**Hand-over after the visit to the restaurant supplier**

They equip restaurants and hotels and want a waiter's corkscrew of their own: the folding kind, with a worm, a foil knife and a lever that stands on the bottle. It must also lift crown caps. Waiters buy it themselves, so it should feel like a good pocket knife and not be cold, bare metal in the palm. They expect 100,000 a year.

**What it meets**
- Wine bottles: 18 mm bore, lip 27 to 30 mm across. Corks 38 to 49 mm long.
- Crown caps: 32 mm across before crimping, 6 mm high, on a 26 mm finish.

**What it must do**
- Draw a tight cork that needs 400 N, with no more than 150 N from the hand.
- Lift the cork at least 25 mm in one stroke. A straight pull may finish a long one.
- Take a 600 N pull on the worm without a permanent set.
- Keep each tool where it's put, open or shut, even in a pocket. One finger should move the worm or the knife, with less than 10 N.
- Last 10,000 corks without a loose joint.

**Size and mass**
- Folded, at most 125 x 32 x 17 mm, for an apron pocket.
- At most 120 g.

**Surroundings**
- Wine, beer, wet hands and daily rinsing. It touches corks and bottle mouths, so no rust and no flaking coatings.

**Cost**
- 4 euros at the works door, packing excluded.

**Who makes it**
- An ordinary cutlery and bar-tool firm: presses, wire forming, milling and turning, grinding, heat treatment, woodworking, polishing and hand assembly. Outside suppliers offer plastic and metal moulding, castings, plating, laser cutting, springs and standard fasteners.

## Design

**The lever sets the layout**

The tight cork decides most of this tool. The boot of the lever stands on the bottle's lip, its rivet is the fulcrum, the worm hangs from a pin in the handle and the hand lifts the tail. With the hand 90 mm from the rivet, the distance from rivet to worm pin sets both effort and lift. At 36 mm a 400 N cork would need 400 x 36 / 90 = 160 N, which is too much. At 18 mm the effort is easy, but the stroke falls just short of 25 mm. I take 26.8 mm: 400 x 26.8 / 90 = 119 N before friction.

For the lift, I let the worm swing back 56 degrees from its open position before it meets a stop. The pin then stands about 21 mm above the rivet. With the coil buried and the boot's step 34 mm from the rivet, the stroke starts with the pin about 8 mm below it, and the leaning boot stands up by about 2 mm on the way. That makes about 31 mm.

A boot in two hinged steps would lift further. It needs another link and another joint, and the brief asks for only 25 mm. At 4 euros, one rigid boot is the right answer.

**A pocket knife's layers**

The worm and the blade both have to turn in a narrow slot without wobble, and the worm's pull has to go into steel. I build the handle as a sandwich: two 1.2 mm liners, with a 2.5 mm spacer between them in the head and along the upper back. The spacer is ground, and so are the spring and both tangs, to 2.44 mm. The play is therefore 0.06 mm, whatever the strip measured when it came in.

A folded sheet channel would have fewer pieces, but its slot would be only as good as the bend, and I couldn't grind it.

Outside the liners, steel sides from head to tail would be simplest. They would add about 36 g to a tool of about 100 g and break the 120 g limit, besides being cold. So steel bolsters sit only at the ends, where the lever rubs and the blade pin is riveted. Scales of dyed wood veneer, pressed with phenolic resin, fill the palm. The resin keeps out water better than plain wood does. Bolsters and scales are 2.8 mm thick, which makes 10.5 mm over the bolsters. The scales swell by up to 0.6 mm a side, mostly behind the place where the folded lever ends.

**Keeping three tools where they're put**

Worm and blade share one backspring, a flat bar that bends in its own plane. Two pins, 18 mm apart, hold its middle, and a tapered arm reaches each tang. Two separate springs would need their own fixings, so the single bar also serves the price. Each arm is cut 0.5 to 0.6 mm into the space of its tang, so it always presses. Flats on the tangs make the rest positions and corners lift the arm between them. I estimate 50 to 80 N at rest and about 150 N as the worm's corner passes. That puts about 870 MPa at the root of the worm's arm, and spring-hard 301 strip yields at about 1200 MPa. Its fatigue life over 10,000 corks has yet to be worked out.

The lever can't use that spring. Each cheek has a dimple that rubs on the head bolster. The cheeks are sprung 0.04 mm a side over the head, and the rivet is spun until the lever is snug. Fully open, the end of its web meets the liners and spacer. The bolsters stop over 1 mm short, so they don't take that blow.

**The worm**

The coil is 8.5 mm across, right-handed, with a pitch of 8.2 mm and about 4.8 turns of 3 mm wire. In an 18 mm cork that leaves 4.75 mm of cork around it. Its point is about 64 mm from the pin. A 38 mm cork is shorter than the coil, so there the waiter stops half a turn early, at the price of 4 mm of lift.

The neck is the weak section, because it lies 3.9 mm off the coil's axis. At 400 N that gives 400 / 7.07 + 400 x 3.9 / 2.65 = about 645 MPa, and about 970 MPa at 600 N. Mild stainless would bend. Hardened 420 at 48 HRC yields at about 1300 MPa.

The tang needs flat stock and the coil round. I butt weld the two in the straight neck, anneal the joint, coil the wire soft, turn the neck flush and harden everything as one. The shoulder of the tang gets a 2 mm radius.

The worm turns on a 2.5 mm brass pin. Brass runs on hardened steel without seizing, and the pin is the cheap side of the joint to wear.

**Making 100,000 a year**

Liners, spacer, blade and boot come from strip in press tools, which pay at this number. The liner is countersunk on both faces, so one shape serves either side. The boot is 1.2 mm 420 strip, dimpled and blanked flat, then formed in one stroke; it needs one thickness and bends with a 1.8 mm inside radius. The blade is 420 as well, hardened to 53 HRC for its edge.

The spring is blanked from hard strip, and the edges that set its preload are milled from its own pin holes. The bolsters have rounded edges on a flat back, and there are four in each tool, so they're moulded in 304 powder and sintered. The scales are routed from thin boards, with inside curves wide enough for the cutter. All pins are cold headed from wire, with the second head spun at assembly. The bolsters come from an outside moulder, and nothing comes from a catalogue; screws would need threads and could work loose.

**Putting it together**

1. Weld a head and a tail bolster to each liner.
2. Weld both sides to the spacer, on pins through the pivot holes, and drill through it for the lever rivet and upper pin.
3. Slide in the slack spring and rivet the centre pin flush.
4. Glue on the scales, then fit the upper and lower pins.
5. Push the blade in against the spring and pin it, then the worm. Spin the heads over a shim, which keeps the side play.
6. Sand and buff the handle as one.
7. Push the boot over the head and set its rivet.

**Check against the brief**

- Hand force: met with the hand 90 mm from the rivet, 119 N before friction. There's room for 31 N of friction. Nearer the rivet than 400 x 26.8 / 150 = about 72 mm the hand would need more than 150 N, so the waiter must pull at the tail.
- Lift: met on the layout with the whole coil buried, about 31 mm. In the full stroke the boot's hooks brush the cork over the last 4 mm, which still leaves 27 mm clear. Not shown for a 38 mm cork: it rises 27 mm, but stands 4 mm lower at the same handle angle, so perhaps only 23 mm is clear. I have to work that out, and cut the hooks back if they touch it before 25 mm.
- 600 N without a set: to be tested. The worm's shoulder is estimated at 1160 MPa, only a tenth under yield. The brass pin sees up to 240 MPa in bending, so I have it headed from hard-drawn wire. Each worm gets a 600 N proof pull.
- Tools stay put, under 10 N to move: missed for the blade, because the spring shuts it with too little to spare over friction. The worm, the lever and the forces are to be tested. I estimate 3.9 N at the worm's point and 4.6 N at the blade's nick. The boot's grip depends on how each rivet is set.
- 10,000 corks: to be tested. The brass worm pin will wear first.
- Bottles and corks: met for the 18 mm bore; the step's hold on lips of 27 to 30 mm is to be tested. A 49 mm cork has 49 - 31 = 18 mm left for a straight pull, which the brief allows. Crown caps: to be tested on real caps.
- Folded size: met. Length is 5.8 + 104.8 = 110.6 mm, thickness 14.8 mm over the rivet heads, depth about 28.4 mm.
- Mass: met. The pieces add up to about 100 g, though that's over the 85 g I aim for.
- No bare metal in the palm: partly met. The scales cover both broad sides between the bolsters, but the tail bolsters and pin heads are bare, and the frame's steel edge, 4.9 mm wide, still shows between the scales. The shut blade's spine also stands up to about 5 mm out of the back. A pocket knife has the same bare steel, so I'd ask the buyer whether that much is acceptable here.
- No flaking coatings: met, as nothing is plated. No rust: to be tested. Hardened 420 resists it less well than 304, and the worm has a weld.
- 4 euros: not costed. The single boot, shared spring, common liner and headed pins serve it. The worm's weld, anneal and proof pull are extra steps that the costing must include.

The trade-off I like least is the spring. Firm detents on such small tangs need high pressure, and that will wear the corners. The blade's snap shut has only a modest margin over friction, so the first samples should settle both. A blade left ajar can cut a hand that reaches into the pocket. Before release its tang must be reshaped until the spring shuts it with plenty to spare, even when wet and sticky, while it still opens with less than 10 N. The model still has the tang without that reshaping.

design.py (build123d, millimetres) builds the pieces and their assembly, and ends with product, the parts list, where each made piece names the folder of its shop programs. Its other words: bodies: what moves as one, the first standing still; joins: how the copies of a body hold; joints: a tree, each at 0 in the pose drawn; after: joints that move first; holds_by: the pair that keeps a setting, or hand, or load; stops: copies that meet at the end of a range; followers: pushed along until they touch; order: each copy with the way it comes from, and how far; show: about six seconds of the product at work; stands: false if it is held, hung or bolted down; limbs: a latch, tab or flap that bends as part of its piece; yearly: how many are made in a year; spec: the ratings, loads, sizes and flows of such a product.

FILE: design.py
"""Waiter's corkscrew: boot lever, worm and foil blade on a slip-joint handle with wooden scales."""
from functools import cache
from math import atan2, hypot, pi, radians, sin, tan

from build123d import *


# Handle: origin on the lever rivet, x toward the back, y toward the head, z across the layers.
# An outline is a list of corners (x, y, radius).
LEAN, RIVET_HEIGHT = 6, 104.2
HANDLE = [(-6.2, 8, 0), (-3.4, -31.5, 4), (1.9, -37, 9), (1.9, -60, 160), (-7.2, -104.8, 5),
          (3, -104.8, 6), (8.7, -94.5, 20), (14.4, -58.5, 120), (13.9, -21.5, 100), (6.6, 8, 0)]
HEAD_SEAM, TAIL_SEAM, GLUE_LINE = -13.5, -86, 0.15
EDGE_R, CORNER_R = 2.2, 0.7  # the bolsters' edges; a small radius for blanked corners
HEAD_R = 5.8  # the round of the head inside the lever
STOP_GAP, BOLSTER_DROP = 0.05, 1.2  # liners and spacer stop the lever; the bolsters end short of it
SWELL, CROWN, SCALE_ROWS = 0.6, 0.42, 37  # the palm swell, and the share of the width that each round takes there

# Layers
GAP, LINER_T, SIDE_T = 2.5, 1.2, 2.8  # the spacer as ground, a liner, and a bolster or scale
SIDE_PLAY = 0.06  # the spring and both tangs are ground so much thinner than the spacer, all within 0.01
TANG_T, LINER_TOP = GAP - SIDE_PLAY, GAP / 2 + LINER_T
HANDLE_T = 2 * (LINER_TOP + SIDE_T)

# Pins: shank; the head's diameter, dome and flat; the span between the rims. Each head fills a 90 degree countersink.
RIVET_AT, UPPER_AT, WORM_AT, LOWER_AT = (0, 0), (5.5, -21.4), (0.2, -26.8), (4.7, -76)
CENTRE_AT, BLADE_AT = (4.5, -58), (-1, -99)
RIVET_D, PIVOT_D, PIN_D, PIN_PLAY = 3, 2.5, 2, 0.1
WORM_PIN = (PIVOT_D, 3.2, 0.4, 0.8, HANDLE_T - 0.5)  # low enough for the folded lever to pass over
UPPER_PIN = (PIN_D, 2.6, 0.4, 1.2, HANDLE_T - 0.2)
LOWER_PIN = (*UPPER_PIN[:4], HANDLE_T + 0.4)
CENTRE_PIN = (PIN_D, 2.7, 0, 2.7, 2 * LINER_TOP)  # flush with the liners, under the scales
BLADE_PIN = (PIVOT_D, 3.5, 0, 3.5, HANDLE_T)  # polished flush with the tail bolsters
SCALE_PINS = [(WORM_AT, WORM_PIN), (UPPER_AT, UPPER_PIN), (LOWER_AT, LOWER_PIN)]
RIVET_HOLE = (RIVET_AT, RIVET_D + PIN_PLAY)
WORM_HOLE, BLADE_HOLE = [(at, PIVOT_D + PIN_PLAY) for at in (WORM_AT, BLADE_AT)]
UPPER_HOLE, CENTRE_HOLE, LOWER_HOLE = [(at, PIN_D + PIN_PLAY) for at in (UPPER_AT, CENTRE_AT, LOWER_AT)]
LINER_HOLES = [RIVET_HOLE, WORM_HOLE, BLADE_HOLE, UPPER_HOLE, CENTRE_HOLE, LOWER_HOLE]

# The spacer fills the head and the back; its slanted edge stops the worm
SPACER = [(-9, 9, 0), (-7.3, -12.4, 0), (0.7, -22.8, 1.5), (4.4, -23.1, 2), (6.4, -24.8, 2), (7.4, -48.5, 6),
          (10.8, -52.3, 2), (16, -52.5, 0), (16, 9, 0)]
WINDOW = ((3.3, -11.5), 9)  # lightens the spacer, and pilots the strip in its die
# The spring has a tapered arm on each tang. It is drawn free, 0.5 into the blade's tang and 0.6 into the worm's, and presses
# with 50 to 80 N at rest. The shut blade rests with its blunt heel on the boss beside the lower pin
WORM_ROOT, BLADE_ROOT = (4.1, -53), (-0.3, -79.5)
WORM_FACE = [(2.3, -24, 0.6), (2.8, -29.5, 10), (2.6, -51, 30)]
BLADE_FACE = [(-4.2, -101.3, 0.6), (-2.2, -91, 80), (0.35, -81, 8), (2.9, -77.7, 2.2)]
SPRING = [*WORM_FACE, (0.6, -67, 80), (-5.65, -101, 0.6), *BLADE_FACE, (8.5, -80.3, 2.5), (7.5, -57, 4), (5.9, -53.5, 6),
          (5, -38, 80), (3.8, -24, 0.6)]
# The tangs turn the spring against its two pins. Its holes are set off by that play, which so costs no preload
SPRING_HOLES = [((x + way * PIN_PLAY / 2, y), d) for ((x, y), d), way in ((CENTRE_HOLE, 1), (LOWER_HOLE, -1))]

# Boot lever: origin on the rivet, y toward the toe. The step stands on a wine bottle's lip (bore 18, outside 27 to 30);
# the hooks take a crown cap (32 across, on a 26 finish).
LEVER_POSE, LEVER_FOLD = 18, 164.5
LEVER_T, LEVER_BEND_R = 1.2, 1.8
DIMPLE_D, DIMPLE_H = 5.2, 0.3  # a dimple in each cheek rubs on its bolster, and so holds the lever
PINCH = 0.04  # each hardened cheek is sprung so far over the head, and the rivet is spun until the lever is snug
LEVER_OUT = HANDLE_T + 2 * (DIMPLE_H - PINCH + LEVER_T)
WEB_R, WEB_WAIST, WEB_END = 120, (6.2, 25.5), 3
CHEEK = [(9, WEB_END, 0), (8, 44.7, 1.2), (4.8, 45, 1.8), (-0.2, 33.4, 0.8), (-5.4, 34, 0.6), (-5.7, 28.6, 4),
         (-1.8, 20.5, 25), (1.1, 7.5, 3), (-5.2, 7.1, 3.2), (-8.2, 13, 1.3), (-10.5, 8, 6), (-6.2, -5.5, 8),
         (5.5, -5.5, 5.5), (5.5, WEB_END, CORNER_R)]
LEVER_RIVET = (RIVET_D, 4, 1, 2.2, LEVER_OUT - 2 * DIMPLE_H)

# Worm: origin on its pin, the point toward -x.
WORM_POSE, WORM_FOLD, WORM_BACK = 3.5, 82.2, 56
WIRE_D, COIL_R, PITCH, TURNS = 3, 2.75, 8.2, 4.375  # the coil doesn't narrow toward the point
END_PITCH, END_TURNS, POINT_TURNS = 11.3, 0.48, 0.42  # the last half turn opens out to the point
FACETS = [(80, 20), (25, 50)]  # the point is ground in two flats (turn, slope)
TANG_L, TANG_W, NECK_END, NECK_Y = 14.8, 5.6, 21.5, -1
SHOULDER_R, RUN_OUT_R = 2, 4  # the neck blends into the tang's shoulder, and into its ground faces
HEEL, HEEL_R = 3, 0.8  # the square cam behind the pin
LEAD, COIL_OFFSET = atan2(PITCH, 2 * pi * COIL_R), hypot(COIL_R, COIL_R)
KNEE = Vector(-NECK_END - COIL_R * (1 - tan(LEAD)), NECK_Y, 0)  # where the neck turns out to the coil

# Foil blade: origin on its pin, lying shut.
BLADE_OPEN = 160
EDGE = [(12.6, 45.7), (9.7, 23), (-0.6, 7.2)]  # point, heel and root
BEVEL, BEVEL_SPAN = 18, 28  # the angle on each side, and the degrees of the edge's arc that are sharp
BLADE_TANG = [(-3.55, -1, 0.6), (-1.45, -3.35, 3), (1.75, -3.25, 0.6), (4, 0.9, 0.5)]
SPINE = [(7.7, -1.4, CORNER_R), (19.6, 22, 42), (15.8, 43.6, 5)]
NICK_AT, NICK_TURN, NICK_TILT, NICK_L, NICK_DEPTH = (15.2, 20.8), -9.5, 28, 16, 0.6
NICK_R = NICK_L ** 2 / (8 * NICK_DEPTH) + NICK_DEPTH / 2
NICK_PLACE = Pos(*NICK_AT, TANG_T / 2) * Rot(Z=NICK_TURN) * Rot(Y=-NICK_TILT)
EDGE_ARC = Edge.make_three_point_arc(*EDGE)

UP, ON_BASE, QUARTER_ELLIPSE = (0, 0, 1), (Align.CENTER, Align.CENTER, Align.MIN), [1, 0.5 ** 0.5, 1]


def outline(corners):
    with BuildSketch() as sketch:
        with BuildLine():
            FilletPolyline([c[:2] for c in corners], radius=[c[2] for c in corners], close=True)
        make_face()
    return sketch.sketch


def sharp(sketch):
    """The corners of a sketch that have no radius yet."""
    edges = sketch.face().outer_wire().order_edges()
    kinks = [b @ 0 for a, b in zip(edges, edges[1:] + edges[:1]) if (a % 1).get_angle(b % 0) > 5]
    return [sketch.vertices().sort_by_distance(p)[0] for p in kinks]


def head_relief(drop):
    """Room for the lever's web to swing round the head. Its straight side is the lever's stop."""
    with BuildSketch() as sketch:
        with Locations(Rot(Z=LEVER_POSE)):
            Polygon((0, WEB_END - drop), (15, WEB_END - drop), (15, 15), (-15, 15), (-15, 3), (0, 0), align=None)
        Circle(HEAD_R, mode=Mode.SUBTRACT)
    return sketch.sketch


def plate(holes, within=HANDLE):
    """A blank whose outer edges follow the handle's."""
    with BuildSketch() as sketch:
        add(outline(HANDLE) & outline(within))
        add(head_relief(STOP_GAP), mode=Mode.SUBTRACT)
        for at, d in holes:
            with Locations(at):
                Circle(d / 2, mode=Mode.SUBTRACT)
        fillet(sharp(sketch), CORNER_R)
    return sketch.sketch


def countersink(pin, above=0):
    """A pin's hole, and the seat for its head, from a place that lies so far above the head's rim."""
    CounterSinkHole((pin[0] + PIN_PLAY) / 2, pin[1] / 2 + above, counter_sink_angle=90)


def make_liner():
    with BuildPart() as liner:
        extrude(plate(LINER_HOLES), LINER_T, dir=UP)
        with Locations(Pos(*CENTRE_AT, LINER_T), Pos(*CENTRE_AT) * Rot(X=180)):  # on both faces: one liner serves either side
            countersink(CENTRE_PIN)
    return liner.part


def make_head_spacer():
    with BuildPart() as spacer:
        extrude(plate([RIVET_HOLE, UPPER_HOLE, WINDOW], SPACER), GAP, dir=UP)
    return spacer.part


def make_backspring():
    with BuildPart() as spring:
        extrude(outline(SPRING), TANG_T / 2, both=True)
        for at, d in SPRING_HOLES:
            with Locations(at):
                Hole(d / 2)
    return spring.part


@cache
def handle_side():
    with BuildPart() as side:
        extrude(outline(HANDLE), SIDE_T, dir=UP)
        fillet(side.edges().group_by(Axis.Z)[-1].sort_by(Axis.Y)[:-1], EDGE_R)
    return side.part


def make_right_head_bolster():
    with BuildPart() as bolster:
        add(handle_side())
        split(bisect_by=Plane.ZX.offset(HEAD_SEAM), keep=Keep.TOP)
        extrude(head_relief(BOLSTER_DROP), SIDE_T, dir=UP, mode=Mode.SUBTRACT)
        Hole((RIVET_D + PIN_PLAY) / 2)
    return bolster.part


def make_right_tail_bolster():
    with BuildPart() as bolster:
        add(handle_side())
        split(bisect_by=Plane.ZX.offset(TAIL_SEAM), keep=Keep.BOTTOM)
        with Locations((*BLADE_AT, SIDE_T)):
            countersink(BLADE_PIN)
    return bolster.part


@cache
def scale_body():
    """Flush with a bolster at each end, oval and swelling in between."""
    shape, wall = outline(HANDLE), SIDE_T - EDGE_R
    with BuildPart() as body:
        for row in range(SCALE_ROWS):
            t = row / (SCALE_ROWS - 1)
            y = HEAD_SEAM - GLUE_LINE - t * (HEAD_SEAM - TAIL_SEAM - 2 * GLUE_LINE)
            span = (shape & Edge.make_line((-20, y), (20, y))).bounding_box()
            x0, x1 = span.min.X, span.max.X
            wide = EDGE_R + (CROWN * (x1 - x0) - EDGE_R) * sin(pi * t)
            top = SIDE_T + SWELL * sin(pi * t * t) ** 2
            with BuildSketch(Plane.XZ.offset(-y)):
                with BuildLine():
                    Polyline((x0, wall), (x0, 0), (x1, 0), (x1, wall))
                    Bezier((x1, wall), (x1, top), (x1 - wide, top), weights=QUARTER_ELLIPSE)
                    Line((x1 - wide, top), (x0 + wide, top))
                    Bezier((x0 + wide, top), (x0, top), (x0, wall), weights=QUARTER_ELLIPSE)
                make_face()
        loft()
    return body.part


def make_right_scale():
    with BuildPart() as wood:
        add(scale_body())
        for at, pin in SCALE_PINS:
            with Locations((*at, SIDE_T + SWELL)):
                countersink(pin, LINER_TOP + SIDE_T + SWELL - pin[-1] / 2)
    return wood.part


def make_left_head_bolster():
    return mirror(make_right_head_bolster(), Plane.YZ)


def make_left_tail_bolster():
    return mirror(make_right_tail_bolster(), Plane.YZ)


def make_left_scale():
    return mirror(make_right_scale(), Plane.YZ)


def channel(inset, depth=25, arc=40):
    """The lever's curved channel as a solid, inset from its outer faces."""
    x, y = WEB_WAIST
    centre = Axis((x + WEB_R, y, 0), UP)
    with BuildPart() as solid:
        with BuildSketch(Plane.XZ.offset(-y)) as section:
            with Locations((x - inset, 0)):
                Rectangle(depth - inset, LEVER_OUT - 2 * inset, align=(Align.MAX, Align.CENTER))
            fillet(section.vertices().group_by(Axis.X)[-1], LEVER_BEND_R + LEVER_T - inset)
        revolve(axis=centre, revolution_arc=arc)
    return solid.part.rotate(centre, -arc / 2)


def make_boot_lever():
    floors = [turn * Pos(Z=LEVER_OUT / 2 - DIMPLE_H) for turn in (Rot(), Rot(X=180))]
    with BuildPart() as lever:
        extrude(outline(CHEEK), LEVER_OUT, both=True)
        add(channel(0), mode=Mode.INTERSECT)
        add(channel(LEVER_T), mode=Mode.SUBTRACT)
        with Locations(floors):
            with Locations((0, 0, -LEVER_T)):
                Cone(DIMPLE_D / 2, DIMPLE_D / 2 + DIMPLE_H, DIMPLE_H, align=ON_BASE)
            Cone(DIMPLE_D / 2, DIMPLE_D / 2 + DIMPLE_H, DIMPLE_H, align=ON_BASE, mode=Mode.SUBTRACT)
            countersink(LEVER_RIVET)
    return lever.part


def along_coil(turns):
    """A place on the coil's axis: z toward the point, x out to the wire."""
    start = Plane((-COIL_R * tan(LEAD), COIL_OFFSET, 0), x_dir=(0, -1, 1), z_dir=(-1, 0, 0))
    return Pos(KNEE) * start.location * Pos(Z=turns * PITCH) * Rot(Z=360 * turns)


def worm_path():
    """The wire's centre line: the neck, a bend out to the right-handed coil, and the steeper end."""
    coil = along_coil(0) * Edge.make_helix(PITCH, TURNS * PITCH, COIL_R)
    end = along_coil(TURNS) * Edge.make_helix(END_PITCH, END_TURNS * END_PITCH, COIL_R)
    with BuildLine() as path:
        FilletPolyline((-TANG_L - SHOULDER_R, NECK_Y, 0), KNEE, coil @ 0, radius=COIL_R)
        add(coil)
        Spline(coil @ 1, *[end @ (k / 5) for k in range(1, 6)], tangents=(coil % 1, end % 1))
    return path.wire()


def point_facets():
    """The flats that meet in the point, on the coil's own line; z looks at the metal that goes."""
    tip = along_coil(TURNS + POINT_TURNS) * Pos(X=COIL_R)
    return [tip * Rot(Z=-turn) * Rot(Y=slope) for turn, slope in FACETS]


def make_worm():
    with BuildPart() as worm:
        with BuildSketch() as tang:
            with Locations((HEEL, 0)):
                Rectangle(HEEL + TANG_L + SHOULDER_R, TANG_W, align=(Align.MAX, Align.CENTER))
            fillet(tang.vertices().group_by(Axis.X)[-1], HEEL_R)
            Circle((PIVOT_D + PIN_PLAY) / 2, mode=Mode.SUBTRACT)
        extrude(amount=WIRE_D, both=True)
        with BuildSketch(Plane.XZ):
            with Locations([(0, side * (TANG_T / 2 + RUN_OUT_R)) for side in (1, -1)]):
                SlotCenterToCenter(2 * TANG_L, 2 * RUN_OUT_R)
        extrude(amount=TANG_W, both=True, mode=Mode.SUBTRACT)
        with BuildSketch():
            with Locations((-TANG_L, NECK_Y + WIRE_D / 2)):
                RectangleRounded(2 * TANG_W, 2 * TANG_W, SHOULDER_R, align=(Align.MAX, Align.MIN))
        revolve(axis=Axis((0, NECK_Y, 0), (1, 0, 0)), mode=Mode.SUBTRACT)
        with BuildSketch(Plane((-TANG_L - SHOULDER_R, NECK_Y, 0), z_dir=(1, 0, 0))):
            Circle(WIRE_D / 2)
        sweep(path=worm_path())
        for facet in point_facets():
            split(bisect_by=Plane(facet), keep=Keep.BOTTOM)
    return worm.part


def blade_blank():
    corners = BLADE_TANG + SPINE
    with BuildSketch() as blank:
        with BuildLine():
            ThreePointArc(EDGE)
            FilletPolyline(EDGE[-1], *[c[:2] for c in corners], EDGE[0], radius=[c[2] for c in corners])
        make_face()
        fillet(blank.vertices().sort_by_distance((*EDGE[-1], 0))[0], CORNER_R)
        Circle((PIVOT_D + PIN_PLAY) / 2, mode=Mode.SUBTRACT)
    return blank.sketch


def make_foil_blade():
    centre, r, run = EDGE_ARC.arc_center, EDGE_ARC.radius, TANG_T / tan(radians(BEVEL))
    nick = Plane(NICK_PLACE * Pos(Z=NICK_R - NICK_DEPTH) * Rot(X=90))
    with BuildPart() as blade:
        extrude(blade_blank(), TANG_T / 2, both=True)
        with BuildSketch(Plane(centre, x_dir=EDGE_ARC @ 0 - centre, z_dir=EDGE_ARC % 0)):
            Polygon((r, 0), (r + run, TANG_T), (r - 1, TANG_T), (r - 1, -TANG_T), (r + run, -TANG_T), align=None)
        revolve(axis=Axis(centre, (0, 0, -1)), revolution_arc=BEVEL_SPAN, mode=Mode.SUBTRACT)
        with BuildSketch(nick):
            Polygon((0, -NICK_R), (3, 3 - NICK_R), (-3, 3 - NICK_R), align=None)
        revolve(axis=Axis(nick.origin, nick.x_dir), mode=Mode.SUBTRACT)
    return blade.part


def rivet(d, head_d, dome, flat_d, span):
    """A pin as set, with a countersunk head at each end, domed or flush."""
    z = span / 2
    with BuildPart() as pin:
        with BuildSketch(Plane.XZ):
            with BuildLine():
                Polyline((flat_d / 2, z + dome), (0, z + dome), (0, 0), (d / 2, 0), (d / 2, z - (head_d - d) / 2), (head_d / 2, z))
                if dome:
                    Bezier((head_d / 2, z), (head_d / 2, z + dome), (flat_d / 2, z + dome), weights=QUARTER_ELLIPSE)
            make_face()
            mirror(about=Plane.XZ)
        revolve(axis=Axis.Z)
    return pin.part


def make_lever_rivet():
    return rivet(*LEVER_RIVET)


def make_worm_pin():
    return rivet(*WORM_PIN)


def make_upper_pin():
    return rivet(*UPPER_PIN)


def make_lower_pin():
    return rivet(*LOWER_PIN)


def make_centre_pin():
    return rivet(*CENTRE_PIN)


def make_blade_pin():
    return rivet(*BLADE_PIN)


HELD = Pos(Z=RIVET_HEIGHT) * Rot(X=90) * Rot(Z=-LEAN)
RIGHT, LEFT = HELD * Pos(Z=LINER_TOP), HELD * Pos(Z=-LINER_TOP) * Rot(Y=180)

if __name__ == "__main__":
    liner = make_liner()
    assembly = Compound(children=[
        HELD * Pos(Z=GAP / 2) * liner,  # Liner-1
        HELD * Pos(Z=-LINER_TOP) * liner,  # Liner-2
        HELD * Pos(Z=-GAP / 2) * make_head_spacer(),  # Head spacer-1
        HELD * make_backspring(),  # Backspring-1
        RIGHT * make_right_head_bolster(),  # Right head bolster-1
        RIGHT * make_right_tail_bolster(),  # Right tail bolster-1
        RIGHT * make_right_scale(),  # Right scale-1
        LEFT * make_left_head_bolster(),  # Left head bolster-1
        LEFT * make_left_tail_bolster(),  # Left tail bolster-1
        LEFT * make_left_scale(),  # Left scale-1
        HELD * Pos(*UPPER_AT) * make_upper_pin(),  # Upper pin-1
        HELD * Pos(*CENTRE_AT) * make_centre_pin(),  # Centre pin-1
        HELD * Pos(*LOWER_AT) * make_lower_pin(),  # Lower pin-1
        HELD * Pos(*WORM_AT) * make_worm_pin(),  # Worm pin-1
        HELD * Pos(*BLADE_AT) * make_blade_pin(),  # Blade pin-1
        HELD * Pos(*WORM_AT) * Rot(Z=WORM_POSE) * make_worm(),  # Worm-1
        HELD * Pos(*BLADE_AT) * make_foil_blade(),  # Foil blade-1
        HELD * Rot(Z=LEVER_POSE) * make_boot_lever(),  # Boot lever-1
        HELD * make_lever_rivet(),  # Lever rivet-1
    ])


def spot(at):
    return list((HELD * Pos(*at)).position)


def made(name, material, finish="stainless steel", **more):
    return {name: {"folder": name.lower().replace(" ", "_"), "material": material, "finish": finish, **more}}


FRONT, BEHIND, TO_CORK = [0, -1, 0], [0, 1, 0], list(-Plane(HELD).x_dir)
SIDES = [("Right", "Liner-1", FRONT), ("Left", "Liner-2", BEHIND)]
LAMINATE, STAIN = "phenolic laminate", "mahogany"  # wood veneers, dyed red-brown and pressed with phenolic resin
CORK_PULL, SIDE_PUSH, STEP_PUSH = 400, 30, 330
CAP_PUSH = 100  # one force for the couple that a cap puts on hooks and cheeks

product = {
    "name": "Waiter's corkscrew",
    "yearly": 100000,
    "pieces": {
        **made("Liner", "stainless steel 304"),
        **made("Head spacer", "stainless steel 304"),
        **made("Backspring", "stainless spring steel 301"),
        **made("Right head bolster", "stainless steel 304"),
        **made("Right tail bolster", "stainless steel 304"),
        **made("Left head bolster", "stainless steel 304"),
        **made("Left tail bolster", "stainless steel 304"),
        **made("Right scale", LAMINATE, STAIN),
        **made("Left scale", LAMINATE, STAIN),
        **made("Upper pin", "stainless steel 304", set=True),
        **made("Centre pin", "stainless steel 304", set=True),
        **made("Lower pin", "brass C260", "brass", set=True),
        **made("Worm pin", "brass C260", "brass", set=True),
        **made("Blade pin", "stainless steel 304", set=True),
        **made("Worm", "stainless steel 420"),
        **made("Foil blade", "stainless steel 420"),
        **made("Boot lever", "stainless steel 420"),
        **made("Lever rivet", "stainless steel 304", set=True),
    },
    "bodies": {"handle": ["Liner-1"], "lever": ["Boot lever-1", "Lever rivet-1"], "worm": ["Worm-1"], "blade": ["Foil blade-1"]},
    "joins": [
        *[[f"{side} {end} bolster-1", liner, "weld"] for side, liner, _ in SIDES for end in ("head", "tail")],  # spot welds
        *[["Head spacer-1", liner, "weld"] for _, liner, _ in SIDES],  # spot welds above, behind and below the worm's pivot
        *[[f"{side} scale-1", liner, "glue"] for side, liner, _ in SIDES],  # epoxy
        # Each pin has one head from the header, and one spun over while a shim keeps the side play
        *[[f"{pin} pin-1", f"{side} scale-1", "stake"] for side, _, _ in SIDES for pin in ("Upper", "Lower", "Worm")],
        *[["Centre pin-1", liner, "stake"] for _, liner, _ in SIDES],
        *[["Blade pin-1", f"{side} tail bolster-1", "stake"] for side, _, _ in SIDES],
        ["Lever rivet-1", "Boot lever-1", "stake"],
    ],

    "joints": [
        {"name": "worm", "type": "hinge", "on": "handle", "moves": "worm", "at": spot(WORM_AT), "axis": FRONT,
         "range": [-WORM_BACK, WORM_FOLD], "holds_by": ["worm arm", "Worm-1"]},
        {"name": "lever", "type": "hinge", "on": "handle", "moves": "lever", "at": spot(RIVET_AT), "axis": FRONT,
         "range": [0, LEVER_FOLD], "after": {"worm": WORM_FOLD},
         "holds_by": ["Lever rivet-1", "Right head bolster-1"]},  # the rivet draws the dimples onto both bolsters
        {"name": "blade", "type": "hinge", "on": "handle", "moves": "blade", "at": spot(BLADE_AT), "axis": BEHIND,
         "range": [0, BLADE_OPEN], "holds_by": ["blade arm", "Foil blade-1"]},
    ],

    "limbs": [
        {"name": "worm arm", "of": "Backspring-1", "box": [[0, WORM_ROOT[1], -GAP], [7, -23, GAP]], "at": spot(WORM_ROOT),
         "axis": BEHIND, "range": [0, 3.2]},
        {"name": "blade arm", "of": "Backspring-1", "box": [[-7, -102, -GAP], [1.5, BLADE_ROOT[1], GAP]], "at": spot(BLADE_ROOT),
         "axis": BEHIND, "range": [0, 3.5]}],
    "followers": [{"joint": arm, "between": [arm, tang], "toward": -1} for arm, tang in (("worm arm", "Worm-1"), ("blade arm", "Foil blade-1"))],
    "stops": [  # the folded worm and lever meet both liners, and the open lever meets them as well as the spacer
        {"joint": "worm", "at": -WORM_BACK, "between": ["Worm-1", "Head spacer-1"]},
        {"joint": "worm", "at": WORM_FOLD, "between": ["Worm-1", "Liner-1"]},
        {"joint": "lever", "at": 0, "between": ["Boot lever-1", "Head spacer-1"]},
        {"joint": "lever", "at": LEVER_FOLD, "between": ["Boot lever-1", "Liner-1"]},
        {"joint": "blade", "at": 0, "between": ["Foil blade-1", "Backspring-1"]},
        {"joint": "blade", "at": BLADE_OPEN, "between": ["Foil blade-1", "blade arm"]},
    ],
    "order": [
        *[{"group": f"{side} side", "steps": [  # welded in a nest, with a pin through the tail bolster's hole
            {"put": [liner]},
            {"put": [f"{side} head bolster-1", f"{side} tail bolster-1"], "from": way, "travel": 10}]} for side, liner, way in SIDES],
        {"put": ["@Left side"]},
        {"put": ["Head spacer-1"], "from": FRONT, "travel": 10},
        {"put": ["@Right side"], "from": FRONT, "travel": 15},  # welded on pins in both pivot holes, then drilled through the spacer
        {"put": ["Backspring-1"], "from": TO_CORK, "travel": 20},  # pinned while it is still slack
        {"put": ["Centre pin-1"], "from": FRONT, "travel": 12},
        *[{"put": [f"{side} scale-1"], "from": way, "travel": 10} for side, _, way in SIDES],
        {"put": ["Upper pin-1", "Lower pin-1"], "from": FRONT, "travel": 18},
        # A fixture pushes each tang in against the spring, and the pin's point finds the hole
        {"put": ["Foil blade-1"], "from": [-v for v in TO_CORK], "travel": 20},
        {"put": ["Blade pin-1"], "from": FRONT, "travel": 18},
        {"put": ["Worm-1"], "from": TO_CORK, "travel": 15},
        {"put": ["Worm pin-1"], "from": FRONT, "travel": 18},  # then the handle is sanded and buffed as one
        {"put": ["Boot lever-1"], "from": UP, "travel": 20},
        {"put": ["Lever rivet-1"], "from": FRONT, "travel": 20},
    ],
    "show": [
        {"move": {"blade": BLADE_OPEN}, "seconds": 0.8},
        {"move": {"blade": 0}, "seconds": 0.7},
        {"move": {"worm": 25, "lever": 111}, "seconds": 1},
        {"move": {"worm": -15, "lever": 75}, "seconds": 0.7},
        {"move": {"worm": -WORM_BACK, "lever": 17}, "seconds": 0.7},
        {"move": {"worm": WORM_FOLD}, "seconds": 0.7},
        {"move": {"lever": LEVER_FOLD}, "seconds": 0.7},
        {"move": {"worm": 0, "lever": 0}, "seconds": 1},
    ],
    "stands": False,
    "spec": {"size": [150, 78, 15], "grams": 85, "loads": [
        {"on": "Worm-1", "newtons": CORK_PULL, "way": TO_CORK, "at": spot((-45, WORM_AT[1]))},
        {"on": "Worm-1", "newtons": SIDE_PUSH, "way": FRONT, "at": spot((-60, WORM_AT[1]))},
        {"on": "Boot lever-1", "newtons": STEP_PUSH, "way": [0.3, 0, -1], "at": spot((-13, 31))},
        {"on": "Boot lever-1", "newtons": CAP_PUSH, "way": [0.8, 0, 0.6], "at": spot((-13, 24))}]},
}
